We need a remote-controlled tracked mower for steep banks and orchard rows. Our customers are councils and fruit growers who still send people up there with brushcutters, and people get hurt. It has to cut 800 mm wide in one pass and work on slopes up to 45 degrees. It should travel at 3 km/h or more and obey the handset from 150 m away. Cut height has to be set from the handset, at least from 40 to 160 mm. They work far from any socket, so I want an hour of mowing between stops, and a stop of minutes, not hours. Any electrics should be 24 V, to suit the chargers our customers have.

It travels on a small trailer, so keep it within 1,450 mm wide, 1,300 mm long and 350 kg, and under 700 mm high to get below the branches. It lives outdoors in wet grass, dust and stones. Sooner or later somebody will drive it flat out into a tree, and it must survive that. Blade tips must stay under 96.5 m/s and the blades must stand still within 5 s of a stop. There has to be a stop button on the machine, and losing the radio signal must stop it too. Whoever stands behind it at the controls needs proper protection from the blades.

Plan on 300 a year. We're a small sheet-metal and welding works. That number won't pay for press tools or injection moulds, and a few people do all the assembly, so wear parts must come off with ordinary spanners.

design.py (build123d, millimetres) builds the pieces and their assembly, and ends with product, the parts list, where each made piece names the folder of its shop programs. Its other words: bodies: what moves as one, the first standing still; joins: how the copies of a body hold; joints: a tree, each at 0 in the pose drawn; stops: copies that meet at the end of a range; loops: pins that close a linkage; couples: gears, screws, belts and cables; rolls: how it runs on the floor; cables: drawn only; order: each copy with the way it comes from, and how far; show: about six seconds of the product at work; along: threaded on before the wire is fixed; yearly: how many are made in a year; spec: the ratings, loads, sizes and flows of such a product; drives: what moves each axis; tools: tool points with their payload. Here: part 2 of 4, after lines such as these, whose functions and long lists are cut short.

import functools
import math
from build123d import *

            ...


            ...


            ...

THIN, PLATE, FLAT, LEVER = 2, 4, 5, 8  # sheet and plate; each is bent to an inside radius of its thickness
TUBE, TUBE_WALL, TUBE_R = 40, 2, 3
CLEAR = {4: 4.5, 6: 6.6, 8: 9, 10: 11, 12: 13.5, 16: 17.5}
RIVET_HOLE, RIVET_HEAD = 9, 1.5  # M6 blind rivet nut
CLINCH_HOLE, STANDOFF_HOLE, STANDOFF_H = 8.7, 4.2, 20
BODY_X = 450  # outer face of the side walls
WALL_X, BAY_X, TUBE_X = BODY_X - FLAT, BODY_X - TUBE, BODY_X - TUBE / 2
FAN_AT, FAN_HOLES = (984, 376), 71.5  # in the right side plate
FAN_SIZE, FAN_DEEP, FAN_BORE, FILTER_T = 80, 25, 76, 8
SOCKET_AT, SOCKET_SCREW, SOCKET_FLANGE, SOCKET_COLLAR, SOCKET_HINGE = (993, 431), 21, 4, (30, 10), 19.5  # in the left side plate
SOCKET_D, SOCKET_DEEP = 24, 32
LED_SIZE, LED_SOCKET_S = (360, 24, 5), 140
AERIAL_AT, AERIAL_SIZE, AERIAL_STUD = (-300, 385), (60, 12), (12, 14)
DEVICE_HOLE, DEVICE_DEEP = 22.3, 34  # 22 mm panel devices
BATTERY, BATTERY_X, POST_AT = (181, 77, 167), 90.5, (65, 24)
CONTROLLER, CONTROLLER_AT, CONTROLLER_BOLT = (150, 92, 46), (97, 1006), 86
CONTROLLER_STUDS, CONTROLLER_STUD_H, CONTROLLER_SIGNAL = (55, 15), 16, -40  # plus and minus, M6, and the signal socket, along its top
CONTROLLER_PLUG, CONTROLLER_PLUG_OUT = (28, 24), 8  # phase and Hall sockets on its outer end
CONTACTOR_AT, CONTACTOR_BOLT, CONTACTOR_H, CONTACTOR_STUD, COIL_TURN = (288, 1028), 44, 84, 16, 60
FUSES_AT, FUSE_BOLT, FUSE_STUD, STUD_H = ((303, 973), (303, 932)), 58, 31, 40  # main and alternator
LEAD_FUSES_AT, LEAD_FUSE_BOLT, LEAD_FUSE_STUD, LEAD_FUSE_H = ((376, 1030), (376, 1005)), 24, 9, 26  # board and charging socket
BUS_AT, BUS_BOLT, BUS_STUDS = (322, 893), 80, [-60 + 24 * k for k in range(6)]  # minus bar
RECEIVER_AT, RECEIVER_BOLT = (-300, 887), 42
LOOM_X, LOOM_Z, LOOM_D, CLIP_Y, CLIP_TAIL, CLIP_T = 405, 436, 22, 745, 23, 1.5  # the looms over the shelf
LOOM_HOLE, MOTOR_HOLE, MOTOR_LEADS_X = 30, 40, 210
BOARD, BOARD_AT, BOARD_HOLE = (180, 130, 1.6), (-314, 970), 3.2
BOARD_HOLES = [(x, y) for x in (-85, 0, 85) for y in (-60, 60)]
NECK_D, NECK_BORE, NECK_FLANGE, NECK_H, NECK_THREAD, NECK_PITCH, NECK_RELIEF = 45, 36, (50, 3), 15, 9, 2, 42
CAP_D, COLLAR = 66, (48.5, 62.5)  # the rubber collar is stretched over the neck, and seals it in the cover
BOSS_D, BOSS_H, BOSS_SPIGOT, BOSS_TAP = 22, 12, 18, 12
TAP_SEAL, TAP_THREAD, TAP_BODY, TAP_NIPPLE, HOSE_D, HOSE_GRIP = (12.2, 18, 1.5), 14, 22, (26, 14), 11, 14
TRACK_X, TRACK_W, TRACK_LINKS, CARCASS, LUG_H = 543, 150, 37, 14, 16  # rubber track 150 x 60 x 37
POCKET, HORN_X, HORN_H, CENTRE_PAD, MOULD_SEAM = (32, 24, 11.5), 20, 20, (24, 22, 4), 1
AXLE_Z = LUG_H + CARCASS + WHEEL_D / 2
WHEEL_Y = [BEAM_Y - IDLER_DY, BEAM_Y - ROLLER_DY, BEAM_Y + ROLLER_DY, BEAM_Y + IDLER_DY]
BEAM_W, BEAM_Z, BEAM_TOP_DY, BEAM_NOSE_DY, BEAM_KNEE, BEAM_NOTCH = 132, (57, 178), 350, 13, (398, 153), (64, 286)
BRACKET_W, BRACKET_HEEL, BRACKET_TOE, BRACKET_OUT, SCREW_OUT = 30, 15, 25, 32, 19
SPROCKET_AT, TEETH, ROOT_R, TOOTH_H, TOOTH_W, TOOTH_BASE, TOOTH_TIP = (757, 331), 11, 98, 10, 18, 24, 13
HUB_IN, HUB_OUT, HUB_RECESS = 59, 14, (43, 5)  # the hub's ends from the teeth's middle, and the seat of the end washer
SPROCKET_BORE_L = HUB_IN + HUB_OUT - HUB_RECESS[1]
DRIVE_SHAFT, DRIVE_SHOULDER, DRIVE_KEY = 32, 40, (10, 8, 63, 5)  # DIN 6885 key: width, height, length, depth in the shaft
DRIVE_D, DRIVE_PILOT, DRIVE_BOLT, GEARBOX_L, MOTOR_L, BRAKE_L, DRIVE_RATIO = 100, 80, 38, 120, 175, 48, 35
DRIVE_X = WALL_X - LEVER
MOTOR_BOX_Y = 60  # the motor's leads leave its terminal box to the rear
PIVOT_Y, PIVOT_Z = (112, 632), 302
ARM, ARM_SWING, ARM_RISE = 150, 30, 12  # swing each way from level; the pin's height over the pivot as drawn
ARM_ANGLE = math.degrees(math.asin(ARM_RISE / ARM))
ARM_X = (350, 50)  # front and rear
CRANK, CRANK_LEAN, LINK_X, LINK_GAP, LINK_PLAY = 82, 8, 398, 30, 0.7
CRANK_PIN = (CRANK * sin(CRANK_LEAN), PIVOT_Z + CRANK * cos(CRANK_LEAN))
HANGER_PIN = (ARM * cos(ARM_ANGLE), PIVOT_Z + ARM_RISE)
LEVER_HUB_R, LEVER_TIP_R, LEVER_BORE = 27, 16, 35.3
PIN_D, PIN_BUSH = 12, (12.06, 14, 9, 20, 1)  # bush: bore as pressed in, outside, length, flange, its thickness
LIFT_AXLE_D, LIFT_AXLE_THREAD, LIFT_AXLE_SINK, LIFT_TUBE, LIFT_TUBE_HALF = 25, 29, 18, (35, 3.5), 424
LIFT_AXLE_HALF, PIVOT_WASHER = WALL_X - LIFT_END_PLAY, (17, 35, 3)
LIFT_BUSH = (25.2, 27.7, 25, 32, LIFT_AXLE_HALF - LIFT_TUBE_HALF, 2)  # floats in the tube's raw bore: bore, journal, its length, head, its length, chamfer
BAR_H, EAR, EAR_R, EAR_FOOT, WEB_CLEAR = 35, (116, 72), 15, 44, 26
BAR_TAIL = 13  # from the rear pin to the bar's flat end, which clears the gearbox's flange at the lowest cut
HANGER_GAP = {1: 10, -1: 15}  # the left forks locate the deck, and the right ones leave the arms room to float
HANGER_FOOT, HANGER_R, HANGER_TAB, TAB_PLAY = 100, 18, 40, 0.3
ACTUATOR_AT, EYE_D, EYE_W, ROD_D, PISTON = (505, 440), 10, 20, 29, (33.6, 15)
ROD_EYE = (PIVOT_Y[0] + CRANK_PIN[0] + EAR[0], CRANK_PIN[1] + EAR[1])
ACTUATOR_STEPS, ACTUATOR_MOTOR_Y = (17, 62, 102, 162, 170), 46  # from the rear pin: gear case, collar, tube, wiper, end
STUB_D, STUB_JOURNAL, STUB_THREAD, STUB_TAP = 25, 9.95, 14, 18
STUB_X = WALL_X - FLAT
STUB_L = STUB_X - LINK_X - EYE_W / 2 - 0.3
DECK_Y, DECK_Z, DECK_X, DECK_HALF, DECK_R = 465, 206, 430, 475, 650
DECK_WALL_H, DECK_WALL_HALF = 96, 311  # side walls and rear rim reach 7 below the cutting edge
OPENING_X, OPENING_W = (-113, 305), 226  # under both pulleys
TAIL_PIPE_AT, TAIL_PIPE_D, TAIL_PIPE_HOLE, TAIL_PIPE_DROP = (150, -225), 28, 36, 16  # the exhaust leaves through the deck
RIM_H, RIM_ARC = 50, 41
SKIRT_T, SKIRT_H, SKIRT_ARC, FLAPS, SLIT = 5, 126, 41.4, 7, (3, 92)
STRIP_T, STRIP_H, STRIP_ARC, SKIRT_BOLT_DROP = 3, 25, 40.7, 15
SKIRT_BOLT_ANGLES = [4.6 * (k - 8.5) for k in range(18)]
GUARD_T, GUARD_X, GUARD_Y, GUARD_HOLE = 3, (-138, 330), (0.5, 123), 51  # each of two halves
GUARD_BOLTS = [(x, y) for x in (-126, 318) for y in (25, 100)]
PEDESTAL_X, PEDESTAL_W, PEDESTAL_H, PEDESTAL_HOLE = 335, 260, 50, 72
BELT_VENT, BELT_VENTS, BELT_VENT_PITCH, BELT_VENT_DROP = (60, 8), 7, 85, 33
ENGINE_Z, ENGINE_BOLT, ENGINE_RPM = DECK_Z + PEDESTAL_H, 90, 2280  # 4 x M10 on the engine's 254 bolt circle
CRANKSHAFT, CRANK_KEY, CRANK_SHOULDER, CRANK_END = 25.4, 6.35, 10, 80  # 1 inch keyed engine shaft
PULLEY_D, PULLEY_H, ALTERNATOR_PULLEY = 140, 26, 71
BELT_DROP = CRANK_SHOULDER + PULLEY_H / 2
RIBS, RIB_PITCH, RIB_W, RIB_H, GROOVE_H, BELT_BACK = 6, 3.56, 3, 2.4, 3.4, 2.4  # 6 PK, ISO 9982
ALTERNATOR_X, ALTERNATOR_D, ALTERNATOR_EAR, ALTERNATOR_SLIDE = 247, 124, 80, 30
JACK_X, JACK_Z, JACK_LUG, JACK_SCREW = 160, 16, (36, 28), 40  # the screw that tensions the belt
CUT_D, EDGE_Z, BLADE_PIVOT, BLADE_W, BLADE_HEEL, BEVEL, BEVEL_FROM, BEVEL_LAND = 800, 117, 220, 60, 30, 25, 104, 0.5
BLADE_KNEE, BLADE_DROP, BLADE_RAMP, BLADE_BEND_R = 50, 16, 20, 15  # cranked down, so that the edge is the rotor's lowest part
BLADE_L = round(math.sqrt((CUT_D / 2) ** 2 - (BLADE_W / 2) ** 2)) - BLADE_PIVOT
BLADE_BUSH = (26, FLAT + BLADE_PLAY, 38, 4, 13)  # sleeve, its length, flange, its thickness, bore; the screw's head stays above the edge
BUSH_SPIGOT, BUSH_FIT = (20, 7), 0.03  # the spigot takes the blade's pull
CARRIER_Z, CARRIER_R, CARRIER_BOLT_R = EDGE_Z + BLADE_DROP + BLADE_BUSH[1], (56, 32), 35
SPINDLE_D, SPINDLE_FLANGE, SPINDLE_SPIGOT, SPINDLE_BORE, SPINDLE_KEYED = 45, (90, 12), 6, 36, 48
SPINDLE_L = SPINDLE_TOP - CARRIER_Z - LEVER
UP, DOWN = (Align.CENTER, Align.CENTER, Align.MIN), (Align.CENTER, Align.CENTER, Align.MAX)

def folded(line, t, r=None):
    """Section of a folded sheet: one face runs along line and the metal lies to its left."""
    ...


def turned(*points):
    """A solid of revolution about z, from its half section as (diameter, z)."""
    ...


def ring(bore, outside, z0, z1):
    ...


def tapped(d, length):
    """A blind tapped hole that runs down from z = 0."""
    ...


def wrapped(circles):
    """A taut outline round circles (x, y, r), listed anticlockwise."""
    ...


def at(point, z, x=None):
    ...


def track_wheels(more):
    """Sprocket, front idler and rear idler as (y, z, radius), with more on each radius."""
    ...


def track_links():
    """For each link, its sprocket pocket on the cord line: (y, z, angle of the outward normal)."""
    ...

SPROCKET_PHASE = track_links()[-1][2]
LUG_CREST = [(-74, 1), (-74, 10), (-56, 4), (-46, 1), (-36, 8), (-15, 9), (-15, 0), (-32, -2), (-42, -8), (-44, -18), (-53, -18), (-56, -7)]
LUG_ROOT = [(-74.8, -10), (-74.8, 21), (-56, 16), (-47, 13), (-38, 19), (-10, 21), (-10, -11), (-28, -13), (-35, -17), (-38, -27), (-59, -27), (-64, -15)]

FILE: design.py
def make_track():
    """Endless rubber track on steel links, centred on x = 0, as it lies round its wheels."""
    with BuildPart() as lug:
        for z, outline in ((CARCASS / 2 - 5, LUG_ROOT), (CARCASS / 2 + LUG_H, LUG_CREST)):
            with BuildSketch(Plane.XY.offset(z)):
                Polygon(*outline[::-1], align=None)
        loft(ruled=True)
    with BuildPart() as pad:
        with BuildSketch(Plane.XY.offset(CARCASS / 2 - 2)):
            Rectangle(*CENTRE_PAD[:2])
        extrude(amount=CENTRE_PAD[2] + 2, taper=20)
    with BuildPart() as horn:
        with BuildSketch(Plane.YZ):
            Polygon((-5, -CARCASS / 2 - HORN_H), (5, -CARCASS / 2 - HORN_H), (13, -2), (-13, -2), align=None)
        extrude(amount=5, both=True)
    with BuildPart() as pocket:
        with Locations((0, 0, POCKET[2] - CARCASS / 2)):
            Box(POCKET[1], POCKET[0], CARCASS + 2, align=DOWN)
        with BuildSketch():  # the skin over each pocket is slit crosswise
            Polygon((3, 0), (9, 12), (0, 4), (-9, 12), (-3, 0), (-9, -12), (0, -4), (9, -12), align=None)
        extrude(amount=CARCASS)
    links = [(Vector(0, y, z), Vector(0, cos(n), sin(n))) for y, z, n in track_links()]
    pockets = [at(p, tuple(n), (1, 0, 0)) for p, n in links]
    between = []
    for (p, n), (q, m) in zip(links, links[1:] + links[:1]):
        bulge = (q - p).length / 2 * tan(n.get_angle(m) / 4)
        between.append(at((p + q) / 2 + (n + m).normalized() * bulge, tuple(n + m), (1, 0, 0)))
    with BuildPart() as track:
        extrude(Plane.YZ * (wrapped(track_wheels(CARCASS)) - wrapped(track_wheels(0))), amount=TRACK_W / 2, both=True)
        extrude(Plane.YZ * (wrapped(track_wheels(CARCASS + MOULD_SEAM)) - wrapped(track_wheels(CARCASS / 2))), amount=MOULD_SEAM / 2, both=True)
        with Locations(*[link * Rot(0, 0, turn) for link in between for turn in (0, 180)]):
            add(lug.part)
        with Locations(*between):
            add(pad.part)
        with Locations(*[link * Pos(s * HORN_X, 0) for link in between for s in (1, -1)]):
            add(horn.part)
        with Locations(*pockets):
            add(pocket.part, mode=Mode.SUBTRACT)
        split(bisect_by=Plane.XY)  # the floor presses the lugs under the idlers flat
    return track.part


# Gearmotor: the flange seats on z = 0, the shaft points to +z and the terminal box to +x.
SHOULDER_Z = TRACK_X - HUB_IN - DRIVE_X
SHAFT_END_Z = SHOULDER_Z + SPROCKET_BORE_L - 1
DRIVE_BOLTS = [(i * DRIVE_BOLT, j * DRIVE_BOLT) for i in (1, -1) for j in (1, -1)]


def make_drive_gearbox():
    with BuildPart() as gearbox:
        add(turned((DRIVE_SHOULDER + 0.2, SHOULDER_Z - 6), (64, SHOULDER_Z - 6), (68, SHOULDER_Z - 8), (68, 6), (DRIVE_PILOT - 2, 6), (DRIVE_PILOT, 5), (DRIVE_PILOT, 0), (DRIVE_D, 0),
                   (DRIVE_D, -GEARBOX_L), (24.2, -GEARBOX_L), (24.2, -GEARBOX_L + 20), (80.4, -GEARBOX_L + 20), (80.4, -25), (DRIVE_SHOULDER + 0.2, -25)))
        for z in (0, 16 - GEARBOX_L):
            with BuildSketch(Plane.XY.offset(z)):
                RectangleRounded(DRIVE_D, DRIVE_D, 10)
                Circle(45, mode=Mode.SUBTRACT)
            extrude(amount=-16 if z else -20)
        with Locations(*DRIVE_BOLTS):
            Cylinder(5, 18, align=DOWN, mode=Mode.SUBTRACT)
    return gearbox.part


def make_drive_shaft():
    """Output shaft with its planet carrier."""
    with BuildPart() as shaft:
        add(turned((0, -70), (80, -70), (80, -25.2), (DRIVE_SHOULDER, -25.2), (DRIVE_SHOULDER, SHOULDER_Z), (DRIVE_SHAFT - 0.01, SHOULDER_Z),
                   (DRIVE_SHAFT - 0.01, SHAFT_END_Z - 1), (DRIVE_SHAFT - 2, SHAFT_END_Z), (0, SHAFT_END_Z)))
        with BuildSketch(Plane.YZ.offset(DRIVE_SHAFT / 2 - DRIVE_KEY[3])):
            with Locations((0, (SHOULDER_Z + SHAFT_END_Z) / 2)):
                SlotOverall(DRIVE_KEY[2], DRIVE_KEY[0], rotation=90)
        extrude(amount=DRIVE_KEY[1], mode=Mode.SUBTRACT)
        with Locations((0, 0, SHAFT_END_Z)):
            Cylinder(5, 25, align=DOWN, mode=Mode.SUBTRACT)
    return shaft.part


def make_drive_motor():
    back = -GEARBOX_L - MOTOR_L
    with BuildPart() as motor:
        add(turned((14.2, -GEARBOX_L), (14.2, -GEARBOX_L - 18), (54, -GEARBOX_L - 18), (54, back + 18), (14.2, back + 18), (14.2, back), (DRIVE_D - 6, back), (DRIVE_D - 2, back + 2), (DRIVE_D - 2, -GEARBOX_L)))
        with BuildSketch(Plane.XY.offset(-GEARBOX_L)):
            RectangleRounded(DRIVE_D, DRIVE_D, 10)
            Circle(45, mode=Mode.SUBTRACT)
        extrude(amount=-12)
        with Locations((44, 0, MOTOR_LEADS_X - DRIVE_X)):  # terminal box
            Box(2 * (MOTOR_BOX_Y - 44), 62, 44)
    return motor.part


def make_drive_rotor():
    """Magnet rotor with the sun gear's shaft and the brake disc."""
    back = -GEARBOX_L - MOTOR_L
    return turned((0, back - 16), (70, back - 16), (70, back - 8), (14, back - 8), (14, back + 19), (53, back + 19), (53, -GEARBOX_L - 19), (14, -GEARBOX_L - 19), (14, -GEARBOX_L + 1),
                  (24, -GEARBOX_L + 1), (24, -70.5), (0, -70.5))


def make_drive_brake():
    back = -GEARBOX_L - MOTOR_L
    return turned((0, back - BRAKE_L), (99, back - BRAKE_L), (103, back - BRAKE_L + 2), (103, back), (72, back), (72, back - 16.3), (0, back - 16.3))


def make_drive_key():
    with BuildPart() as key:
        with BuildSketch():
            SlotOverall(DRIVE_KEY[2], DRIVE_KEY[0])
        extrude(amount=DRIVE_KEY[1])
        chamfer(key.faces().sort_by(Axis.Z)[0].edges() + key.faces().sort_by(Axis.Z)[-1].edges(), 0.3)
    return key.part


# ================================================================ deck lift

def make_lift_axle():
    with BuildPart() as axle:
        Cylinder(LIFT_AXLE_D / 2, 2 * LIFT_AXLE_HALF)
        with Locations(*[at((0, 0, s * LIFT_AXLE_HALF), (0, 0, s)) for s in (1, -1)]):
            add(tapped(16, LIFT_AXLE_THREAD), mode=Mode.SUBTRACT)
            add(turned((0, 0), (0, -LIFT_AXLE_SINK / 2), (LIFT_AXLE_SINK, 0)), mode=Mode.SUBTRACT)
    return axle.part


def make_lift_tube():
    return ring(LIFT_TUBE[0] - 2 * LIFT_TUBE[1], LIFT_TUBE[0], -LIFT_TUBE_HALF, LIFT_TUBE_HALF)


def make_lift_bush():
    """Its head seats on the tube's end at z = 0, and reaches to the side plate."""
    bore, journal, long, head, high, edge = LIFT_BUSH
    return turned((bore, -long), (journal - 1, -long), (journal, 0.5 - long), (journal, 0), (head, 0), (head, high - edge), (head - 2 * edge, high), (bore, high))


def make_lever(length):
    with BuildPart() as lever:
        extrude(wrapped([(0, 0, LEVER_HUB_R), (length, 0, LEVER_TIP_R)]), amount=LEVER / 2, both=True)
        Hole(LEVER_BORE / 2)
        with Locations((length, 0)):
            Hole(PIN_BUSH[1] / 2)
    return lever.part


def make_lift_crank(): return make_lever(CRANK)
def make_lift_arm(): return make_lever(ARM)


def make_tie_bar():
    span = PIVOT_Y[1] - PIVOT_Y[0]
    with BuildPart() as bar:
        with BuildSketch() as outline:
            with Locations((span / 2, 0)):
                SlotCenterToCenter(span, BAR_H)
            with Locations((span + BAR_TAIL, 0)):
                Rectangle(BAR_H, BAR_H, align=(Align.MIN, Align.CENTER), mode=Mode.SUBTRACT)
            add(wrapped([(EAR[0], -2, EAR_FOOT / 2), (*EAR, EAR_R)]) & Rectangle(4 * span, 4 * span, align=(Align.CENTER, Align.MIN), mode=Mode.PRIVATE))
            fillet([v for v in outline.vertices() if abs(v.Y - BAR_H / 2) < 0.01 and 1 < v.X < span - 1], 5)
        extrude(amount=FLAT / 2, both=True)
        with Locations((0, 0), (span, 0)):
            Hole(PIN_D / 2)
        with Locations(EAR):
            Hole(EYE_D / 2 + 0.1)
    return bar.part


def make_tie_bar_web():
    """Joins two tie bars into a channel."""
    with BuildPart() as web:
        Box(LINK_GAP, PIVOT_Y[1] - PIVOT_Y[0] - 2 * WEB_CLEAR, PLATE, align=DOWN)
    return web.part


def make_hanger():
    """Stands on y = 0, with its tab in a slot of the deck.."""
    high = HANGER_PIN[1] - DECK_Z
    with BuildPart() as hanger:
        with BuildSketch():
            add(wrapped([(HANGER_FOOT / 2 - 8, 2, 8), (0, high, HANGER_R), (8 - HANGER_FOOT / 2, 2, 8)]))
            Rectangle(2 * HANGER_FOOT, 20, align=(Align.CENTER, Align.MAX), mode=Mode.SUBTRACT)
            Rectangle(HANGER_TAB, PLATE, align=(Align.CENTER, Align.MAX))
        extrude(amount=FLAT / 2, both=True)
        with Locations((0, high)):
            Hole(PIN_D / 2 + 0.15)
    return hanger.part


def make_actuator_pin():
    """Seats on its pad at z = 0 and reaches inward along +z; M8 at its tip."""
    eye = STUB_L + EYE_W + 0.6
    tip = eye + STUB_THREAD
    with BuildPart() as pin:
        add(turned((0, 0), (STUB_D - 1, 0), (STUB_D, 0.5), (STUB_D, STUB_L - 1), (STUB_D - 2, STUB_L), (STUB_JOURNAL, STUB_L), (STUB_JOURNAL, eye), (6.2, eye), (6.2, eye + 2), (8, eye + 2), (8, tip - 1), (6, tip), (0, tip)))
        with Locations(at((0, 0, 0), (0, 0, -1))):
            add(tapped(10, STUB_TAP), mode=Mode.SUBTRACT)
    return pin.part


def actuator_length(arm_angle):
    lean = CRANK_LEAN + ARM_ANGLE - arm_angle
    return math.dist(ACTUATOR_AT, (PIVOT_Y[0] + CRANK * sin(lean) + EAR[0], PIVOT_Z + CRANK * cos(lean) + EAR[1]))


# Actuator: the rear pin lies along y at the origin, the rod points to +z and the motor lies toward +y.
ACTUATOR_L = actuator_length(ARM_ANGLE)
STROKE = [actuator_length(a) - ACTUATOR_L for a in (-ARM_SWING, ARM_SWING)]
PISTON_FRONT = ACTUATOR_STEPS[3] - STROKE[1]
CASE_SCREWS = [*[Pos(s * 20, ACTUATOR_MOTOR_Y / 2, ACTUATOR_STEPS[1]) for s in (1, -1)], *[at((x, -27, z), (0, -1, 0)) for x, z in ((14, 52), (-14, 28))]]


def make_actuator_housing():
    case, collar, tube = ACTUATOR_STEPS[:3]
    with BuildPart() as housing:
        with BuildSketch(Plane.XY.offset(case)) as section:
            with Locations((0, ACTUATOR_MOTOR_Y / 2 - 1)):
                Rectangle(58, ACTUATOR_MOTOR_Y + 52)
            chamfer(section.vertices(), 9)
        extrude(amount=collar - case)
        add(turned((0, collar), (48, collar), (48, tube - 3), (44, tube), (0, tube)))
        with BuildSketch(Plane.XZ):
            with Locations((0, case / 2)):
                SlotCenterToCenter(case, 24, rotation=90)
        extrude(amount=EYE_W / 2, both=True)
        with Locations((0, ACTUATOR_MOTOR_Y, case)):  # 2-pin socket
            Cylinder(7, 10, align=DOWN)
        with Locations((0, 0, PISTON_FRONT + STROKE[0] - PISTON[1])):
            Cylinder(PISTON[0] / 2 + 0.1, tube, align=UP, mode=Mode.SUBTRACT)
        with Locations(at((0, 0, 0), (0, 1, 0))):
            Hole(EYE_D / 2)
        with Locations(*CASE_SCREWS):
            Cylinder(1.5, 7, align=DOWN, mode=Mode.SUBTRACT)
    return housing.part


def make_actuator_tube():
    return ring(PISTON[0] + 0.2, 40, *ACTUATOR_STEPS[2:4])


def make_actuator_wiper():
    start, end = ACTUATOR_STEPS[3:]
    return turned((ROD_D + 0.2, start), (42, start), (42, end - 2), (38, end), (ROD_D + 0.2, end))


def make_actuator_motor():
    start = ACTUATOR_STEPS[1]
    with BuildPart() as motor:
        with Locations((0, ACTUATOR_MOTOR_Y, start)):
            Cylinder(21, 82, align=UP)
        fillet(motor.edges().group_by(Axis.Z)[-1], 4)
    return motor.part


def make_actuator_rod():
    back, tip = PISTON_FRONT - PISTON[1], ACTUATOR_L + 26
    with BuildPart() as rod:
        add(turned((14, back), (PISTON[0], back), (PISTON[0], PISTON_FRONT), (ROD_D, PISTON_FRONT), (ROD_D, tip), (22, tip), (22, tip - 12), (0, tip - 12), (0, ACTUATOR_L - 20), (14, ACTUATOR_L - 20)))
        with Locations(at((0, 0, ACTUATOR_L), (0, 1, 0))):
            Hole(EYE_D / 2 + 0.05)
    return rod.part


# ================================================================ deck and rotor

ARC_Y = DECK_R - DECK_HALF  # the front arc's centre lies this far behind the spindle
ARM_SPOTS = [(s * x, y, s) for x, y in zip(ARM_X, PIVOT_Y) for s in (1, -1)]
HANGER_SPOTS = [(x + d * (HANGER_GAP[s] + FLAT) / 2, y + HANGER_PIN[0]) for x, y, s in ARM_SPOTS for d in (1, -1)]
GUARD_NUTS = [(x, s * y) for s in (1, -1) for x, y in GUARD_BOLTS]


def make_deck():
    """The spindle is at the origin and the top lies on z = 0."""
    corner = DECK_X - 2 * PLATE - 2
    corner_y = math.sqrt(DECK_R ** 2 - corner ** 2) - ARC_Y
    with BuildPart() as deck:
        line = [(DECK_X, -DECK_WALL_H), (DECK_X, 0), (-DECK_X, 0), (-DECK_X, -DECK_WALL_H)]
        extrude(Plane.XZ * folded(line, PLATE), amount=DECK_WALL_HALF, both=True)
        with BuildSketch():
            with BuildLine():
                Line((corner, -corner_y), (corner, corner_y))
                ThreePointArc((corner, corner_y), (0, DECK_HALF), (-corner, corner_y))
                Line((-corner, corner_y), (-corner, -corner_y))
                ThreePointArc((-corner, -corner_y), (0, -DECK_HALF), (corner, -corner_y))
            make_face()
        extrude(amount=PLATE, dir=(0, 0, -1))
        with BuildSketch():
            with Locations((sum(OPENING_X) / 2, 0)):
                RectangleRounded(OPENING_X[1] - OPENING_X[0], OPENING_W, 15)
            with Locations(*GUARD_NUTS):
                Circle(CLINCH_HOLE / 2)
            with Locations(TAIL_PIPE_AT):
                Circle(TAIL_PIPE_HOLE / 2)
            with Locations(*[(x, y - DECK_Y) for x, y in HANGER_SPOTS]):
                Rectangle(FLAT + TAB_PLAY, HANGER_TAB + TAB_PLAY)
        extrude(amount=-PLATE, mode=Mode.SUBTRACT)
    return deck.part


def round_front(angle, radius, z):
    """On the deck's front arc, about the arc's own centre; z points outward."""
    return at((radius * sin(angle), -radius * cos(angle), z), (sin(angle), -cos(angle), 0), (cos(angle), sin(angle), 0))


def make_band(radius, t, top, high, arc, hole):
    """A rolled band with the skirt's bolt holes; z = 0 is the deck's top."""
    with BuildPart() as band:
        with BuildSketch(Plane.XZ.rotated((0, 0, -90 - arc))):
            with Locations((radius, top)):
                Rectangle(t, high, align=(Align.MIN, Align.MAX))
        revolve(axis=Axis.Z, revolution_arc=2 * arc)
        with Locations(*[round_front(a, radius, -SKIRT_BOLT_DROP) for a in SKIRT_BOLT_ANGLES]):
            Cylinder(hole / 2, 4 * t, mode=Mode.SUBTRACT)
    return band.part


RIM_BAND = (DECK_R - PLATE, PLATE, -PLATE, RIM_H, RIM_ARC, 7)
REAR_RIM_BAND = (DECK_R - PLATE, PLATE, -PLATE, DECK_WALL_H - PLATE, RIM_ARC, 7)  # steel between the blades and whoever stands at the controls
SKIRT_BAND = (DECK_R, SKIRT_T, 0, SKIRT_H, SKIRT_ARC, 7)
STRIP_BAND = (DECK_R + SKIRT_T, STRIP_T, STRIP_H / 2 - SKIRT_BOLT_DROP, STRIP_H, STRIP_ARC, 7)
SLIT_ANGLES = [SKIRT_ARC * (2 * k / FLAPS - 1) for k in range(1, FLAPS)]


def make_deck_rim(): return make_band(*RIM_BAND)
def make_rear_rim(): return make_band(*REAR_RIM_BAND)
def make_clamp_strip(): return make_band(*STRIP_BAND)


def make_skirt():
    with BuildPart() as skirt:
        add(make_band(*SKIRT_BAND))
        with Locations(*[round_front(a, DECK_R, SLIT[1] / 2 - SKIRT_H) for a in SLIT_ANGLES]):
            Box(SLIT[0], SLIT[1], 4 * SKIRT_T, mode=Mode.SUBTRACT)
    return skirt.part


def make_pedestal():
    """Carries engine and alternator on z = 0, and guards the belt, which its slots cool."""
    half, low, corner = PEDESTAL_W / 2, PLATE - PEDESTAL_H, 2.5 * PLATE
    with BuildPart() as pedestal:
        extrude(Plane.YZ * folded([(half, -PEDESTAL_H), (half, 0), (-half, 0), (-half, -PEDESTAL_H)], PLATE), amount=PEDESTAL_X - corner, both=True)
        extrude(Plane.XZ * folded([(PEDESTAL_X, low), (PEDESTAL_X, 0), (-PEDESTAL_X, 0), (-PEDESTAL_X, low)], PLATE), amount=half - corner, both=True)
        with BuildSketch():
            Circle(PEDESTAL_HOLE / 2)
            with GridLocations(2 * ENGINE_BOLT, 2 * ENGINE_BOLT, 2, 2):
                Circle(CLEAR[10] / 2)
            with Locations((ALTERNATOR_X, 0)):
                SlotCenterToCenter(ALTERNATOR_SLIDE, ALTERNATOR_PULLEY + 13)
                with GridLocations(0, 2 * ALTERNATOR_EAR, 1, 2):
                    SlotCenterToCenter(ALTERNATOR_SLIDE, CLEAR[10])
        extrude(amount=-PLATE, mode=Mode.SUBTRACT)
        with BuildSketch(Plane.XZ):
            with Locations((0, -BELT_VENT_DROP)):
                with GridLocations(BELT_VENT_PITCH, 0, BELT_VENTS, 1):
                    SlotOverall(*BELT_VENT)
        extrude(amount=half, both=True, mode=Mode.SUBTRACT)
    return pedestal.part


def make_jack_lug():
    """Stands on y = 0, tapped M8.."""
    with BuildPart() as lug:
        with BuildSketch() as outline:
            Rectangle(*JACK_LUG, align=(Align.CENTER, Align.MIN))
            fillet(outline.vertices().group_by(Axis.Y)[-1], 6)
        extrude(amount=LEVER)
        with Locations((0, JACK_Z)):
            Hole(4)
    return lug.part


def make_grass_guard():
    """One of two halves, which part at the blade hub and lay the whole belt bare.."""
    with BuildPart() as guard:
        with BuildSketch() as outline:
            with Locations((sum(GUARD_X) / 2, sum(GUARD_Y) / 2)):
                Rectangle(GUARD_X[1] - GUARD_X[0], GUARD_Y[1] - GUARD_Y[0])
            fillet(outline.vertices().group_by(Axis.Y)[-1], 10)
            Circle(GUARD_HOLE / 2, mode=Mode.SUBTRACT)
            with Locations(*GUARD_BOLTS):
                Circle(CLEAR[6] / 2, mode=Mode.SUBTRACT)
        extrude(amount=GUARD_T / 2, both=True)
    return guard.part


CRANK_KEYWAY_TO = CRANKSHAFT / 2 + 3


def make_blade_hub():
    """Seats on the carrier at z = 0."""
    (wide, thick), floor = SPINDLE_FLANGE, SPINDLE_L - SPINDLE_KEYED
    with BuildPart() as hub:
        add(turned((SPINDLE_BORE, -SPINDLE_SPIGOT), (SPINDLE_D - 1, -SPINDLE_SPIGOT), (SPINDLE_D, 0.5 - SPINDLE_SPIGOT), (SPINDLE_D, 0), (wide, 0), (wide, thick - 1), (wide - 2, thick),
                   (SPINDLE_D + 6, thick), (SPINDLE_D, thick + 3), (SPINDLE_D, SPINDLE_L - 1), (SPINDLE_D - 2, SPINDLE_L), (CRANKSHAFT + 1.6, SPINDLE_L), (CRANKSHAFT, SPINDLE_L - 0.8),
                   (CRANKSHAFT, floor), (SPINDLE_BORE, floor)))
        with Locations((0, 0, floor)):
            Box(CRANK_KEYWAY_TO, CRANK_KEY, SPINDLE_KEYED, align=(Align.MIN, Align.CENTER, Align.MIN), mode=Mode.SUBTRACT)
        with PolarLocations(CARRIER_BOLT_R, 4, 45):
            Hole(5)
    return hub.part


def make_blade_carrier():
    middle, end = CARRIER_R
    with BuildPart() as carrier:
        extrude(wrapped([(BLADE_PIVOT, 0, end), (0, 0, middle), (-BLADE_PIVOT, 0, end), (0, 0, middle)]), amount=LEVER, dir=(0, 0, 1))
        Hole(SPINDLE_D / 2 + 0.1)
        with PolarLocations(CARRIER_BOLT_R, 4, 45):
            Hole(CLEAR[10] / 2)
        with GridLocations(2 * BLADE_PIVOT, 0, 2, 1):
            Hole(BUSH_SPIGOT[0] / 2)
    return carrier.part


def make_blade():
    """Swings about the z axis and cuts on z = 0."""
    half, run = BLADE_W / 2, (FLAT - BEVEL_LAND) / tan(BEVEL)
    with BuildPart() as blade:
        line = [(0, BLADE_DROP), (BLADE_KNEE, BLADE_DROP), (BLADE_KNEE + BLADE_DROP / tan(BLADE_RAMP), 0), (BLADE_L, 0)]
        extrude(Plane.XZ * folded(line, FLAT, BLADE_BEND_R), amount=half, both=True)
        with Locations((0, 0, BLADE_DROP)):
            Cylinder(BLADE_HEEL, FLAT, align=UP)
        Hole(BLADE_BUSH[0] / 2 + 0.2)
        with BuildSketch(Plane.YZ.offset(BEVEL_FROM)):
            Polygon((half, BEVEL_LAND), (half, FLAT), (half - run, FLAT), align=None)
            mirror(about=Plane.YZ)
        extrude(amount=BLADE_L, dir=(1, 0, 0), mode=Mode.SUBTRACT)
    return blade.part


def make_blade_bush():
    """Seats under the carrier at z = 0."""
    sleeve, long, wide, thick, bore = BLADE_BUSH
    spigot, high, foot = BUSH_SPIGOT[0] - BUSH_FIT, BUSH_SPIGOT[1], -long - thick
    return turned((bore, high), (bore, foot), (wide, foot), (wide, -long), (sleeve, -long), (sleeve, 0), (spigot, 0), (spigot, high - 0.5), (spigot - 1, high))


# Engine: the crankshaft lies on z, the mounting face on z = 0, the cylinder toward -y.
ENGINE_FEET = [(i * ENGINE_BOLT, j * ENGINE_BOLT) for i in (1, -1) for j in (1, -1)]
STARTER_AT, STARTER_TOP, ENGINE_PLUG, FUEL_INLET, EARTH_STUD = (-154, 10), 150, (-172, 40, 200), (-150, 112, 185), (130, 0, 128)
FLYWHEEL_BRAKE = at((0, 0, 185), (-cos(15), -sin(15), 0), (sin(15), -cos(15), 0))  # z runs outward through the flywheel's rim


def make_engine_crankcase():
    with BuildPart() as case:
        add(turned((35.2, -8), (60, -8), (60, 0), (236, 0), (240, 40), (248, 40), (248, 52), (236, 52), (232, 150), (200, 165), (35.2, 165), (35.2, 140), (190, 140), (190, 20), (35.2, 20)))
        with Locations(*ENGINE_FEET):
            Cylinder(17, 40, align=UP)
            Cylinder(5, 26, align=UP, mode=Mode.SUBTRACT)
        with BuildSketch(Plane.XZ.offset(98)):
            with Locations((0, 92)):
                RectangleRounded(118, 112, 20)
        extrude(amount=160)
        with BuildSketch(*[Plane.XZ.offset(128 + 12 * k) for k in range(11)]):  # cooling fins
            with Locations((0, 92)):
                RectangleRounded(166, 138, 16)
        extrude(amount=4)
        with BuildSketch(Plane.XZ.offset(258)):  # rocker cover
            with Locations((0, 92)):
                RectangleRounded(112, 100, 18)
        extrude(amount=30, taper=10)
        with Locations(at((-125, -228, 110), (1, 0, 0))):  # inlet and exhaust ports
            Cylinder(16, 230, align=UP)
        with Locations((STARTER_AT[0] + 20, STARTER_AT[1], STARTER_TOP)):  # starter bracket
            Box(90, 70, 12, align=UP)
        with Locations((108, 50, 60)):  # oil filler
            Cylinder(15, 100, align=UP)
        with Locations(at(EARTH_STUD, (-1, 0, 0))):
            Cylinder(4, 16, align=UP)
    return case.part


def make_engine_shroud():
    with BuildPart() as shroud:
        extrude(Plane.XY.offset(165) * wrapped([(0, 0, 160), (0, -170, 78)]), amount=63, dir=(0, 0, 1))
        with Locations(at((0, -150, 228), (0, -sin(18), cos(18)))):
            Box(400, 400, 100, align=UP, mode=Mode.SUBTRACT)
        fillet([e for e in shroud.edges() if e.center().Z > 190 and e.length > 70], 16)
        add(turned((0, 226), (172, 226), (172, 238), (150, 248), (0, 250)))
        add(turned((0, 165), (36, 165), (36, 170), (270, 170), (270, 222), (150, 222), (150, 236), (0, 240)), mode=Mode.SUBTRACT)
        with BuildSketch(Plane.XY.offset(230)):  # air intake
            with PolarLocations(50, 18):
                SlotOverall(42, 6)
        extrude(amount=25, mode=Mode.SUBTRACT)
        with Locations((ENGINE_PLUG[0] + 14, *ENGINE_PLUG[1:])):  # harness socket
            Box(28, 30, 18)
        with Locations(at((FUEL_INLET[0] + 18, FUEL_INLET[1] - 34, FUEL_INLET[2]), (-1, 0, 0))):  # fuel pump
            Cylinder(18, 50)
        with Locations(at(FUEL_INLET, (0, -1, 0))):
            Cylinder(3.5, 24, align=UP)
        with Locations(FLYWHEEL_BRAKE * Pos(0, 0, 150)):  # the brake's seat
            Cylinder(16, 15, align=UP)
            Cylinder(6, 50, mode=Mode.SUBTRACT)
    return shroud.part


def make_engine_brake():
    """A spring presses the shoe on the flywheel's rim, and the solenoid holds it off."""
    with BuildPart() as brake:
        with Locations(FLYWHEEL_BRAKE):
            add(turned((0, 110), (12, 110), (12, 165), (36, 165), (36, 212), (32, 215), (0, 215)))
            with Locations((0, 0, 98)):
                Box(60, 16, 16, align=UP)
        Cylinder(105.4, 400, mode=Mode.SUBTRACT)
    return brake.part


def make_engine_air_cleaner():
    with BuildPart() as cleaner:
        with Locations((-160, -205, 120)):
            Box(70, 130, 120)
        fillet(cleaner.edges(), 14)
    return cleaner.part


def make_engine_silencer():
    with BuildPart() as silencer:
        with Locations(at((150, -200, 110), (0, 1, 0))):
            Cylinder(45, 130)
        fillet(silencer.edges().filter_by(GeomType.CIRCLE), 10)
        with Locations(TAIL_PIPE_AT):  # the tail pipe, through its spark arrester, blows down into the rotor's air stream
            add(turned((TAIL_PIPE_D - 3, 80), (TAIL_PIPE_D, 80), (TAIL_PIPE_D, 58), (42, 52), (42, 12), (TAIL_PIPE_D, 6), (TAIL_PIPE_D, -PEDESTAL_H - TAIL_PIPE_DROP), (TAIL_PIPE_D - 3, -PEDESTAL_H - TAIL_PIPE_DROP)))
        with Locations(at((105, -228, 110), (1, 0, 0))):
            Cylinder(16, 12, align=UP)
    return silencer.part


def make_engine_starter():
    with BuildPart() as starter:
        with Locations((*STARTER_AT, STARTER_TOP)):
            Cylinder(29, 115, align=DOWN)
        fillet(starter.edges().group_by(Axis.Z)[0], 6)
        with Locations(at((STARTER_AT[0] - 8, STARTER_AT[1], 60), (0, 1, 0))):  # solenoid and its stud
            Cylinder(15, 50, align=UP)
            Cylinder(4, 62, align=UP)
    return starter.part


def make_engine_crankshaft():
    with BuildPart() as shaft:
        add(turned((0, -CRANK_END), (CRANKSHAFT - 2, -CRANK_END), (CRANKSHAFT - 0.02, 1 - CRANK_END), (CRANKSHAFT - 0.02, -CRANK_SHOULDER), (35, -CRANK_SHOULDER), (35, 20.2), (120, 20.2), (120, 50), (40, 50), (40, 110),
                   (120, 110), (120, 139.8), (35, 139.8), (35, 175), (210, 175), (210, 195), (0, 195)))
        with Locations((0, 0, 195)):  # fan on the flywheel
            with PolarLocations(80, 12):
                Box(48, 3, 22, align=UP)
        with Locations((CRANKSHAFT / 2 - 3.6, 0, -CRANK_SHOULDER - 4)):
            Box(CRANK_KEY, CRANK_KEY, 60, align=(Align.MIN, Align.CENTER, Align.MAX), mode=Mode.SUBTRACT)
        with Locations((0, 0, -CRANK_END)):
            Cylinder(6, 32, align=UP, mode=Mode.SUBTRACT)
    return shaft.part


def make_crank_key():
    with BuildPart() as key:
        Box(CRANK_KEY, CRANK_KEY, 60, align=(Align.MIN, Align.CENTER, Align.MAX))
    return key.part


def ribbed(d, deep):
    """The flanks of the belt's ribs on a diameter d, from below to above."""
    top, root = RIB_W / 2, RIB_W / 2 - deep * tan(20)
    middles = [(k - (RIBS - 1) / 2) * RIB_PITCH - BELT_DROP for k in range(RIBS)]
    return [point for z in middles for point in ((d, z - top), (d - 2 * deep, z - root), (d - 2 * deep, z + root), (d, z + top))]


def pulley_rim(d):
    return [(d, -BELT_DROP - PULLEY_H / 2), *ribbed(d, GROOVE_H), (d, PULLEY_H / 2 - BELT_DROP)]


def make_engine_pulley():
    z, top, low = -BELT_DROP, -CRANK_SHOULDER, -CRANK_SHOULDER - PULLEY_H
    with BuildPart() as pulley:
        add(turned((CRANKSHAFT, low), (50, low), (50, z - 4), (120, z - 4), (120, low), *pulley_rim(PULLEY_D), (120, top), (120, z + 4), (50, z + 4), (50, top), (CRANKSHAFT, top)))
        Box(CRANK_KEYWAY_TO, CRANK_KEY, 100, align=(Align.MIN, Align.CENTER, Align.CENTER), mode=Mode.SUBTRACT)
    return pulley.part


def make_belt():
    half, lean = RIBS * RIB_PITCH / 2, math.degrees(math.asin((PULLEY_D - ALTERNATOR_PULLEY) / 2 / ALTERNATOR_X))
    start = Plane(origin=(PULLEY_D / 2 * sin(lean), PULLEY_D / 2 * cos(lean), 0), x_dir=(sin(lean), cos(lean), 0), z_dir=(cos(lean), -sin(lean), 0))
    with BuildPart() as belt:
        with BuildSketch(start):
            Polygon((0, -half), (BELT_BACK, -half), (BELT_BACK, half), (0, half), *[(d / 2, z + BELT_DROP) for d, z in ribbed(0, RIB_H)[::-1]], align=None)
        sweep(path=wrapped([(0, 0, PULLEY_D / 2), (ALTERNATOR_X, 0, ALTERNATOR_PULLEY / 2)]).wire())
    return belt.part


ALTERNATOR_H, ALTERNATOR_STUDS = 122, [(25, 30), (-10, 40)]  # plus and minus


def make_alternator_case():
    with BuildPart() as case:
        add(turned((17.2, 0), (ALTERNATOR_D, 0), (ALTERNATOR_D, 36), (130, 36), (130, 70), (ALTERNATOR_D, 70), (ALTERNATOR_D, ALTERNATOR_H - 12), (108, ALTERNATOR_H), (0, ALTERNATOR_H),
                   (0, 100), (17.2, 100), (17.2, 85), (91, 85), (91, 20), (17.2, 20)))
        with BuildSketch():
            SlotCenterToCenter(2 * ALTERNATOR_EAR, 28, rotation=90)
            Circle(50, mode=Mode.SUBTRACT)
            with GridLocations(0, 2 * ALTERNATOR_EAR, 1, 2):
                Circle(CLEAR[10] / 2, mode=Mode.SUBTRACT)
        extrude(amount=14)
        with Locations((0, 0, 92)):  # vents
            with PolarLocations(61, 16):
                Box(12, 8, 28, mode=Mode.SUBTRACT)
        with Locations(*[(*p, ALTERNATOR_H) for p in ALTERNATOR_STUDS]):
            Cylinder(4, 12, align=UP)
    return case.part

def make_alternator_rotor():
    return turned((0, -CRANK_SHOULDER - PULLEY_H), *pulley_rim(ALTERNATOR_PULLEY), (30, -CRANK_SHOULDER), (30, -1), (17, -1), (17, 20.3), (90, 20.3), (90, 84.7), (17, 84.7), (17, 99), (0, 99))


# ================================================================ electrics

def make_control_board():
    with BuildPart() as board:
        with BuildSketch():
            Rectangle(*BOARD[:2])
            with Locations(*BOARD_HOLES):
                Circle(BOARD_HOLE / 2, mode=Mode.SUBTRACT)
        extrude(amount=BOARD[2])
    return board.part


def make_battery():
    with BuildPart() as battery:
        Box(*BATTERY, align=UP)
        fillet(battery.edges().filter_by(Axis.Z), 5)
        fillet(battery.edges().group_by(Axis.Z)[0], 2.5)
        with Locations(*[(s * POST_AT[0], POST_AT[1], BATTERY[2]) for s in (1, -1)]):
            Cylinder(6, 12, align=UP)
    return battery.part


def footing(bolt, wide):
    """The 4 mm base of an electric unit, for two M6 bolts."""
    with BuildPart() as base:
        with BuildSketch():
            RectangleRounded(2 * bolt + 18, wide, 5)
            with GridLocations(2 * bolt, 0, 2, 1):
                Circle(CLEAR[6] / 2, mode=Mode.SUBTRACT)
        extrude(amount=PLATE)
    return base.part


def make_motor_controller():
    long, wide, high = CONTROLLER
    with BuildPart() as controller:
        add(footing(CONTROLLER_BOLT, wide))
        Box(long, wide, high, align=UP)
        with Locations(*[(0, s * y, high) for s in (1, -1) for y in (19, 29, 39)]):  # fins
            Box(long, 6, 12, align=DOWN, mode=Mode.SUBTRACT)
        with Locations(at((long / 2, -CONTROLLER_PLUG[0], CONTROLLER_PLUG[1]), (1, 0, 0))):  # 3-pole phase socket
            Box(16, 32, CONTROLLER_PLUG_OUT, align=UP)
        with Locations(at((long / 2, *CONTROLLER_PLUG), (1, 0, 0))):  # Hall and brake socket
            Cylinder(8, CONTROLLER_PLUG_OUT, align=UP)
        with Locations(*[(x, 0, high) for x in CONTROLLER_STUDS]):
            Cylinder(8, 3, align=UP)
            Cylinder(3, CONTROLLER_STUD_H, align=UP)
        with Locations((CONTROLLER_SIGNAL, 0, high)):
            Cylinder(6, CONTROLLER_PLUG_OUT, align=UP)
    return controller.part


def make_contactor():
    with BuildPart() as contactor:
        add(footing(CONTACTOR_BOLT, 40))
        Cylinder(32, CONTACTOR_H - 14, align=UP)
        with GridLocations(2 * CONTACTOR_STUD, 0, 2, 1):
            Cylinder(4, CONTACTOR_H, align=UP)
        with Locations(Rot(0, 0, COIL_TURN) * Pos(0, 34, 25)):  # coil socket
            Box(16, 12, 12)
    return contactor.part


def make_fuse_holder():
    with BuildPart() as holder:
        add(footing(FUSE_BOLT, 38))
        Box(90, 38, 22, align=UP)
        Box(2 * FUSE_STUD + 18, 20, 25, align=UP)
        Box(30, 24, 32, align=UP)
        with GridLocations(2 * FUSE_STUD, 0, 2, 1):
            Cylinder(4, STUD_H, align=UP)
    return holder.part


def make_lead_fuse():
    with BuildPart() as holder:
        add(footing(LEAD_FUSE_BOLT, 24))
        Box(30, 24, LEAD_FUSE_H - 6, align=UP)
        with GridLocations(2 * LEAD_FUSE_STUD, 0, 2, 1):
            Cylinder(2, LEAD_FUSE_H, align=UP)
    return holder.part


def make_bus_bar():
    with BuildPart() as bar:
        add(footing(BUS_BOLT, 34))
        Box(2 * BUS_STUDS[-1] + 20, 30, 22, align=UP)
        with Locations(*[(x, 0) for x in BUS_STUDS]):
            Cylinder(4, STUD_H, align=UP)
    return bar.part


def make_receiver():
    with BuildPart() as receiver:
        add(footing(RECEIVER_BOLT, 34))
        Box(60, 34, 22, align=UP)
        with Locations((15, 0, 22)):  # aerial socket
            Cylinder(3.2, 8, align=UP)
        with Locations((-15, 0, 22)):
            Box(12, 8, 8, align=UP)
    return receiver.part


def make_aerial():
    """A low dome that seals on the lid at z = 0; its lead runs through the stud."""
    (wide, high), (stud, long) = AERIAL_SIZE, AERIAL_STUD
    with BuildPart() as aerial:
        Cylinder(wide / 2, high, align=UP)
        fillet(aerial.edges().group_by(Axis.Z)[-1], 9)
        Cylinder(stud / 2, long, align=DOWN)
    return aerial.part


def fan_plate(high):
    with BuildPart() as plate:
        with BuildSketch():
            RectangleRounded(FAN_SIZE, FAN_SIZE, 4)
            Circle(FAN_BORE / 2, mode=Mode.SUBTRACT)
            with GridLocations(FAN_HOLES, FAN_HOLES, 2, 2):
                Circle(CLEAR[4] / 2, mode=Mode.SUBTRACT)
        extrude(amount=high)
    return plate.part


def make_fan_filter():
    """A frame round a foam mat."""
    with BuildPart() as mat:
        add(fan_plate(FILTER_T))
        with Locations((0, 0, FILTER_T / 2)):
            Cylinder(FAN_BORE / 2, FILTER_T / 2)
    return mat.part


def make_fan_frame():
    with BuildPart() as frame:
        add(fan_plate(FAN_DEEP))
        with BuildSketch():
            Circle(17)
            Rectangle(FAN_BORE + 1, 3)
            Rectangle(3, FAN_BORE + 1)
        extrude(amount=3)
        Cylinder(1.5, 20, align=UP)
    return frame.part


def make_fan_rotor():
    with BuildPart() as rotor:
        add(turned((3.1, 3.2), (34, 3.2), (34, 23), (0, 23), (0, 20.2), (3.1, 20.2)))
        with Locations(*[Rot(0, 0, 360 * k / 7) * Pos(25.5, 0, 13) * Rot(40, 0, 0) for k in range(7)]):
            Box(21, 1.2, 20)
    return rotor.part


FLAP_HINGE = at((0, SOCKET_HINGE, SOCKET_COLLAR[1]), (1, 0, 0))


def make_charging_socket():
    """Its flange seats on z = 0, and its flap hangs from +y."""
    collar, high = SOCKET_COLLAR
    with BuildPart() as socket:
        extrude(wrapped([(SOCKET_SCREW, 0, 12), (0, 0, 18), (-SOCKET_SCREW, 0, 12), (0, 0, 18)]), amount=SOCKET_FLANGE, dir=(0, 0, 1))
        add(turned((0, -SOCKET_DEEP), (SOCKET_D, -SOCKET_DEEP), (SOCKET_D, 0), (collar, 0), (collar, high), (18, high), (18, -6), (0, -6)))
        with Locations((4, 0, -6), (-4, 0, -6)):  # pins
            Cylinder(1.5, 11, align=UP)
        with Locations(*[(s * 9.5, SOCKET_HINGE - 1) for s in (1, -1)]):  # the hinge's ears and pin
            Box(5, 9, high + 3, align=UP)
        with Locations(FLAP_HINGE):
            Cylinder(1.5, 24)
        with GridLocations(2 * SOCKET_SCREW, 0, 2, 1):
            Hole(CLEAR[4] / 2)
    return socket.part


def make_socket_flap():
    collar, high = SOCKET_COLLAR
    with BuildPart() as flap:
        add(turned((0, high), (collar, high), (collar, high + 2), (collar - 4, high + 3.5), (0, high + 3.5)))
        with Locations((0, 0, high)):
            Box(13.6, SOCKET_HINGE, 3, align=(Align.CENTER, Align.MIN, Align.MIN))
        with Locations(FLAP_HINGE):
            Cylinder(3.5, 13.6)
            Hole(1.55)
    return flap.part


def make_led_bar():
    with BuildPart() as bar:
        Box(*LED_SIZE, align=UP)
        with GridLocations(2 * LED_SOCKET_S, 0, 2, 1):
            Cylinder(5, 10, align=DOWN)
    return bar.part


def make_device_barrel(bore=0):
    """A 22 mm panel device: the collar seats on z = 0 and the socket for its lead lies behind."""
    with BuildPart() as barrel:
        add(turned((0, -DEVICE_DEEP), (18, -DEVICE_DEEP), (18, -16), (22, -16), (22, 0), (28, 0), (28, 4), (25, 6), (0, 6)))
        if bore:
            with Locations((0, 0, 6)):
                Cylinder(bore / 2, 12, align=DOWN, mode=Mode.SUBTRACT)
    return barrel.part


def make_stop_head():
    with BuildPart() as head:
        add(turned((0, -1), (17.9, -1), (17.9, 13), (40, 13), (40, 28), (0, 28)))
        fillet(head.edges().group_by(Axis.Z)[-1], 8)
    return head.part


def make_button_cap():
    return turned((0, -3), (17.9, -3), (17.9, 7), (16, 8), (0, 8))


MASTER_STUD, MASTER_DEEP = 19.5, 52


def make_master_switch():
    """Its nose comes through the panel from behind."""
    with BuildPart() as switch:
        add(turned((0, 12 - MASTER_DEEP), (58, 12 - MASTER_DEEP), (58, -THIN), (22, -THIN), (22, 14), (0, 14)))
        with Locations((0, 0, -MASTER_DEEP)):
            with GridLocations(2 * MASTER_STUD, 0, 2, 1):
                Cylinder(4, 12, align=UP)
        with Locations((0, 0, 14)):
            Cylinder(6.05, 14, align=DOWN, mode=Mode.SUBTRACT)
        Cylinder(8.1, 3.1, align=UP, mode=Mode.SUBTRACT)
    return switch.part


def make_master_key():
    with BuildPart() as key:
        Cylinder(6, 20, align=UP)
        Cylinder(8, 3, align=UP)
        with BuildSketch(Plane.XZ):
            with Locations((0, 26)):
                SlotOverall(20, 16)
        extrude(amount=3, both=True)
    return key.part


def make_loom_clip():
    """A lined P-clip that stands on z = 0; the loom runs along y."""
    r = LOOM_D / 2 + CLIP_T
    with BuildPart() as clip:
        with BuildSketch(Plane.XZ):
            with Locations((0, r)):
                Circle(r)
            Rectangle(CLIP_TAIL + 8, PLATE, align=(Align.MIN, Align.MIN))
            with Locations((0, r)):
                Circle(LOOM_D / 2, mode=Mode.SUBTRACT)
        extrude(amount=7.5, both=True)
        with Locations((CLIP_TAIL, 0)):
            Hole(CLEAR[6] / 2)
    return clip.part


def make_grommet(hole, leads):
    """The sheet lies under z = 0; each lead has a tight hole of its own."""
    wide = hole + 6
    with BuildPart() as grommet:
        add(turned((0, 2), (wide - 2, 2), (wide, 0), (hole, 0), (hole, -THIN), (wide, -THIN), (wide - 2, -THIN - 2), (0, -THIN - 2)))
        for d, x, y in leads.values():
            with Locations((x, y)):
                Hole(d / 2)
    return grommet.part


RAIL_CLIP_OUT = 6


def make_rail_clip():
    """Snaps into a 9 mm hole at z = 0; the lead runs along x."""
    with BuildPart() as clip:
        add(turned((0, -8), (7, -8), (RIVET_HOLE + 0.7, -3), (RIVET_HOLE + 0.7, -TUBE_WALL), (RIVET_HOLE - 0.1, -TUBE_WALL), (RIVET_HOLE - 0.1, 0), (15, 0), (13, 3), (0, 3)))
        Box(6, 2 * RIVET_HOLE, 8, align=DOWN, mode=Mode.SUBTRACT)
        with Locations(at((0, 0, RAIL_CLIP_OUT), (1, 0, 0))):
            Cylinder(4, 5)
            Cylinder(2.3, 20, mode=Mode.SUBTRACT)
    return clip.part


def make_fuel_cap():
    with BuildPart() as cap:
        add(turned((NECK_D, NECK_H - NECK_THREAD), (CAP_D, NECK_H - NECK_THREAD), (CAP_D, NECK_H), (CAP_D - 6, NECK_H + 2), (0, NECK_H + 3), (0, NECK_H), (NECK_D, NECK_H)))
        with PolarLocations(CAP_D / 2 + 2, 12):
            Cylinder(3.5, 60, mode=Mode.SUBTRACT)
    return cap.part


def make_fuel_tap_body():
    """Screws in along -z; its nipple points to -y."""
    with BuildPart() as tap:
        Cylinder(BOSS_TAP / 2, TAP_THREAD, align=DOWN)
        with BuildSketch():
            RegularPolygon(9.5, 6, major_radius=False)
        extrude(amount=TAP_BODY)
        with Locations(at((0, 0, TAP_NIPPLE[1]), (0, -1, 0))):
            Cylinder(3.5, TAP_NIPPLE[0], align=UP)
            Cylinder(2, TAP_NIPPLE[0], align=UP, mode=Mode.SUBTRACT)
        add(turned((0, -TAP_THREAD), (6, -TAP_THREAD), (6, TAP_BODY - 5), (8.1, TAP_BODY - 5), (8.1, TAP_BODY), (0, TAP_BODY)), mode=Mode.SUBTRACT)
    return tap.part


def make_fuel_tap_lever():
    with BuildPart() as lever:
        with Locations((0, 0, TAP_BODY)):
            Cylinder(4, 5, align=DOWN)
            Box(8, 30, 6, align=UP)
    return lever.part


def make_hose_clip():
    with BuildPart() as clip:
        add(ring(HOSE_D, HOSE_D + 1.4, -3.5, 3.5))
        with Locations((HOSE_D / 2 + 0.2, 0)):  # the pinched ear
            Box(2.5, 5, 7, align=(Align.MIN, Align.CENTER, Align.CENTER))
    return clip.part


# ================================================================ standard parts

HEX = {4: (7, 2.8, 3.2, 5), 6: (10, 4, 5.2, 7), 8: (13, 5.3, 6.8, 9.2), 10: (16, 6.4, 8.4, 11.4), 12: (18, 7.5, 10.8, 14.9), 16: (24, 10, 14.8, 19.1)}  # across flats; heights of head, nut, lock nut
FLANGED = {6: (10, 6.6, 14.2, 1.1, 6), 10: (15, 9.2, 22.3, 1.5, 10), 12: (16, 11.5, 26.6, 1.8, 12)}  # across flats, head, flange, its edge, nut


def hexagon(flats, high):
    with BuildPart() as block:
        with BuildSketch():
            RegularPolygon(flats / 2, 6, major_radius=False)
        extrude(amount=high)
        Cone(0.475 * flats + high / tan(30), 0.475 * flats, high, align=UP, mode=Mode.INTERSECT)
    return block.part


def shank(d, length):
    return turned((0, -length), (d - 1.2, -length), (d, 0.6 - length), (d, 0), (0, 0))


def flange(d):
    flats, _, wide, edge, _ = FLANGED[d]
    return turned((0, 0), (wide, 0), (wide, edge), (flats - 0.2, edge + 0.22 * (wide - flats)), (0, edge + 0.22 * (wide - flats)))


@functools.cache
def make_flange_bolt(d, length):
    with BuildPart() as bolt:
        add([hexagon(*FLANGED[d][:2]), flange(d), shank(d, length)])
    return bolt.part


@functools.cache
def make_hex_bolt(d, length):
    with BuildPart() as bolt:
        add([hexagon(*HEX[d][:2]), shank(d, length)])
    return bolt.part


@functools.cache
def make_flange_nut(d):
    with BuildPart() as nut:
        add([hexagon(HEX[d][0] if d == 12 else FLANGED[d][0], FLANGED[d][4]), flange(d)])
        Hole(d / 2)
    return nut.part


@functools.cache
def make_nut(d, flats, high, collar=0):
    with BuildPart() as nut:
        add(hexagon(flats, high))
        if collar:
            add(turned((0, high), (0.94 * flats, high), (0.8 * flats, collar), (0, collar)))
        Hole(d / 2)
    return nut.part


def make_lock_nut(d): return make_nut(d, HEX[d][0], *HEX[d][2:])


def socketed(profile, flats, deep):
    with BuildPart() as screw:
        add(turned(*profile))
        with BuildSketch(Plane.XY.offset(profile[-1][1])):
            RegularPolygon(flats / 2, 6, major_radius=False)
        extrude(amount=-deep, mode=Mode.SUBTRACT)
    return screw.part


def make_cap_screw(length, head=12, key=10):
    return socketed([(0, -length), (10.8, -length), (12, 0.6 - length), (12, 0), (18, 0), (18, head - 1.2), (15.8, head), (0, head)], key, 0.55 * head)


def make_button_screw(length):
    """ISO 7380-2 M6."""
    return socketed([(0, -length), (4.8, -length), (6, 0.6 - length), (6, 0), (13.6, 0), (13.6, 1.2), (10, 1.2), (8.4, 2.5), (5.6, 3.3), (0, 3.3)], 4, 2.1)


def make_shoulder_screw(length):
    """Hexagon head, 12 mm shoulder, M10: the shoulder ends on z = 0."""
    d = PIN_D - 0.03
    with BuildPart() as screw:
        add(turned((0, -16), (8.2, -16), (10, -15.1), (10, -3), (7.9, -3), (7.9, 0), (d, 0), (d, length), (0, length)))
        with Locations((0, 0, length)):
            add(hexagon(*HEX[12][:2]))
    return screw.part


def make_shoulder_bolt(length):
    """Hexagon head, 10 mm shoulder, M8: the shoulder ends on z = 0."""
    with BuildPart() as bolt:
        add(turned((0, -13), (6.5, -13), (8, -12.2), (8, -2.8), (6.25, -2.8), (6.25, 0), (EYE_D - 0.03, 0), (EYE_D - 0.03, length), (0, length)))
        with Locations((0, 0, length)):
            add(hexagon(*HEX[10][:2]))
    return bolt.part


def make_carriage_bolt(d, length):
    with BuildPart() as bolt:
        add([turned((0, 0), (2.4 * d, 0), (2.3 * d, 0.15 * d), (1.2 * d, 0.42 * d), (0, 0.5 * d)), shank(d, length)])
        Box(d + 0.2, d + 0.2, 3, align=DOWN)
    return bolt.part


def make_pan_screw(d, length, wide, high):
    with BuildPart() as screw:
        add([turned((0, 0), (wide, 0), (wide, 0.45 * high), (0.6 * wide, high), (0, high)), shank(d, length)])
        with Locations((0, 0, high)):
            with PolarLocations(0, 2, angular_range=180):
                Box(0.5 * wide, 0.2 * d, 0.6 * high, align=DOWN, mode=Mode.SUBTRACT)
    return screw.part


def make_rivet_nut():
    return turned((6, -14), (RIVET_HOLE, -14), (RIVET_HOLE, 0), (13, 0), (13, RIVET_HEAD), (7.2, RIVET_HEAD), (7.2, -7.5), (6, -7.5))


def make_clinch_nut():
    return turned((6, -0.9), (CLINCH_HOLE, -0.9), (CLINCH_HOLE, 0), (11, 0), (11, 4), (6, 4))


def make_clinch_stud(d, length):
    return turned((0, 0), (d, 0), (d, length - 0.6), (d - 1.2, length), (0, length))


def make_bush(bore, outside, length, wide, thick):
    return turned((bore, thick - length), (outside - 0.8, thick - length), (outside, thick - length + 0.7), (outside, 0), (wide, 0), (wide, thick), (bore, thick))


# ================================================================ places

SIDES = (1, -1)  # left, right
FLIP = Rot(180, 0, 0)


def across(x, y, z, way):
    """z points along way * x; x points to the rear."""
    return at((x, y, z), (way, 0, 0), (0, 1, 0))


def sideways(x, y, z, angle=0):
    """For a plate that stands in a side view: its x lies at angle from the rearward direction."""
    return across(x, y, z, 1) * Rot(0, 0, angle)


def along(y, z, slope):
    return [at((s * TUBE_X, y, z), (0, -sin(slope), cos(slope)), (0, cos(slope), sin(slope))) for s in SIDES]


WHEELS = [across(s * TRACK_X, y, AXLE_Z, s) for s in SIDES for y in WHEEL_Y]
WHEEL_ENDS = [wheel * end for wheel in WHEELS for end in (Location(), FLIP)]
IDLERS = [(4 * i + k, s, WHEEL_Y[k], way) for i, s in enumerate(SIDES) for k, way in ((0, 1), (3, -1))]  # wheel, side, y, and the way to its lug
BRACKETS = [at((s * (TRACK_X + wall * BEAM_W / 2), y, AXLE_Z), (s * wall, 0, 0), (0, way, 0)) for wall in (1, -1) for _, s, y, way in IDLERS]
SCREW_LINES = [bracket * at((0, 0, SCREW_OUT), (1, 0, 0)) for bracket in BRACKETS]
AXLE_BOLTS = [end * Pos(0, 0, BEAM_W / 2 + (PLATE if k // 2 in [i[0] for i in IDLERS] else 0)) for k, end in enumerate(WHEEL_ENDS)]
DRIVES = [across(s * DRIVE_X, *SPROCKET_AT, s) for s in SIDES]
GEARBOX_SEATS = [drive * Pos(x, y, LEVER + FLAT) for drive in DRIVES for x, y in DRIVE_BOLTS]
OUTPUTS = [drive * Rot(0, 0, s * SPROCKET_PHASE) for drive, s in zip(DRIVES, SIDES)]
LIFT_SHAFTS = [across(0, y, PIVOT_Z, 1) for y in PIVOT_Y]
CRANK_DX = LINK_GAP / 2 - LINK_PLAY - PIN_BUSH[4] - LEVER / 2
CRANK_SPOTS = [(s * LINK_X + d * CRANK_DX, y, d) for y in PIVOT_Y for s in SIDES for d in SIDES]
PIVOTS = [across(s * BODY_X, y, PIVOT_Z, s) for y in PIVOT_Y for s in SIDES]
HANGER_PINS = [across(x - s * (HANGER_GAP[s] / 2 + FLAT), y + HANGER_PIN[0], HANGER_PIN[1], s) for x, y, s in ARM_SPOTS]
BAR_PINS = [(s, y + CRANK_PIN[0]) for s in SIDES for y in PIVOT_Y]
ROD_WAY = tuple(Vector(0, ROD_EYE[0] - ACTUATOR_AT[0], ROD_EYE[1] - ACTUATOR_AT[1]).normalized())
ACTUATORS = [at((s * LINK_X, *ACTUATOR_AT), ROD_WAY, tuple(Vector(-s, 0, 0).cross(Vector(ROD_WAY)))) for s in SIDES]
STUBS = [across(s * STUB_X, *ACTUATOR_AT, -s) for s in SIDES]
DECK, ENGINE = Pos(0, DECK_Y, DECK_Z), Pos(0, DECK_Y, ENGINE_Z)
ARCS = [DECK * Rot(0, 0, turn) * Pos(0, ARC_Y) for turn in (0, 180)]
SKIRT_BOLTS = [arc * round_front(a, DECK_R + SKIRT_T + STRIP_T, -SKIRT_BOLT_DROP) for arc in ARCS for a in SKIRT_BOLT_ANGLES]
GUARD_SPOTS = [DECK * Pos(x, y) for x, y in GUARD_NUTS]
ALTERNATOR, JACK = ENGINE * Pos(ALTERNATOR_X, 0), ENGINE * at((JACK_X, 0, JACK_Z), (-1, 0, 0))
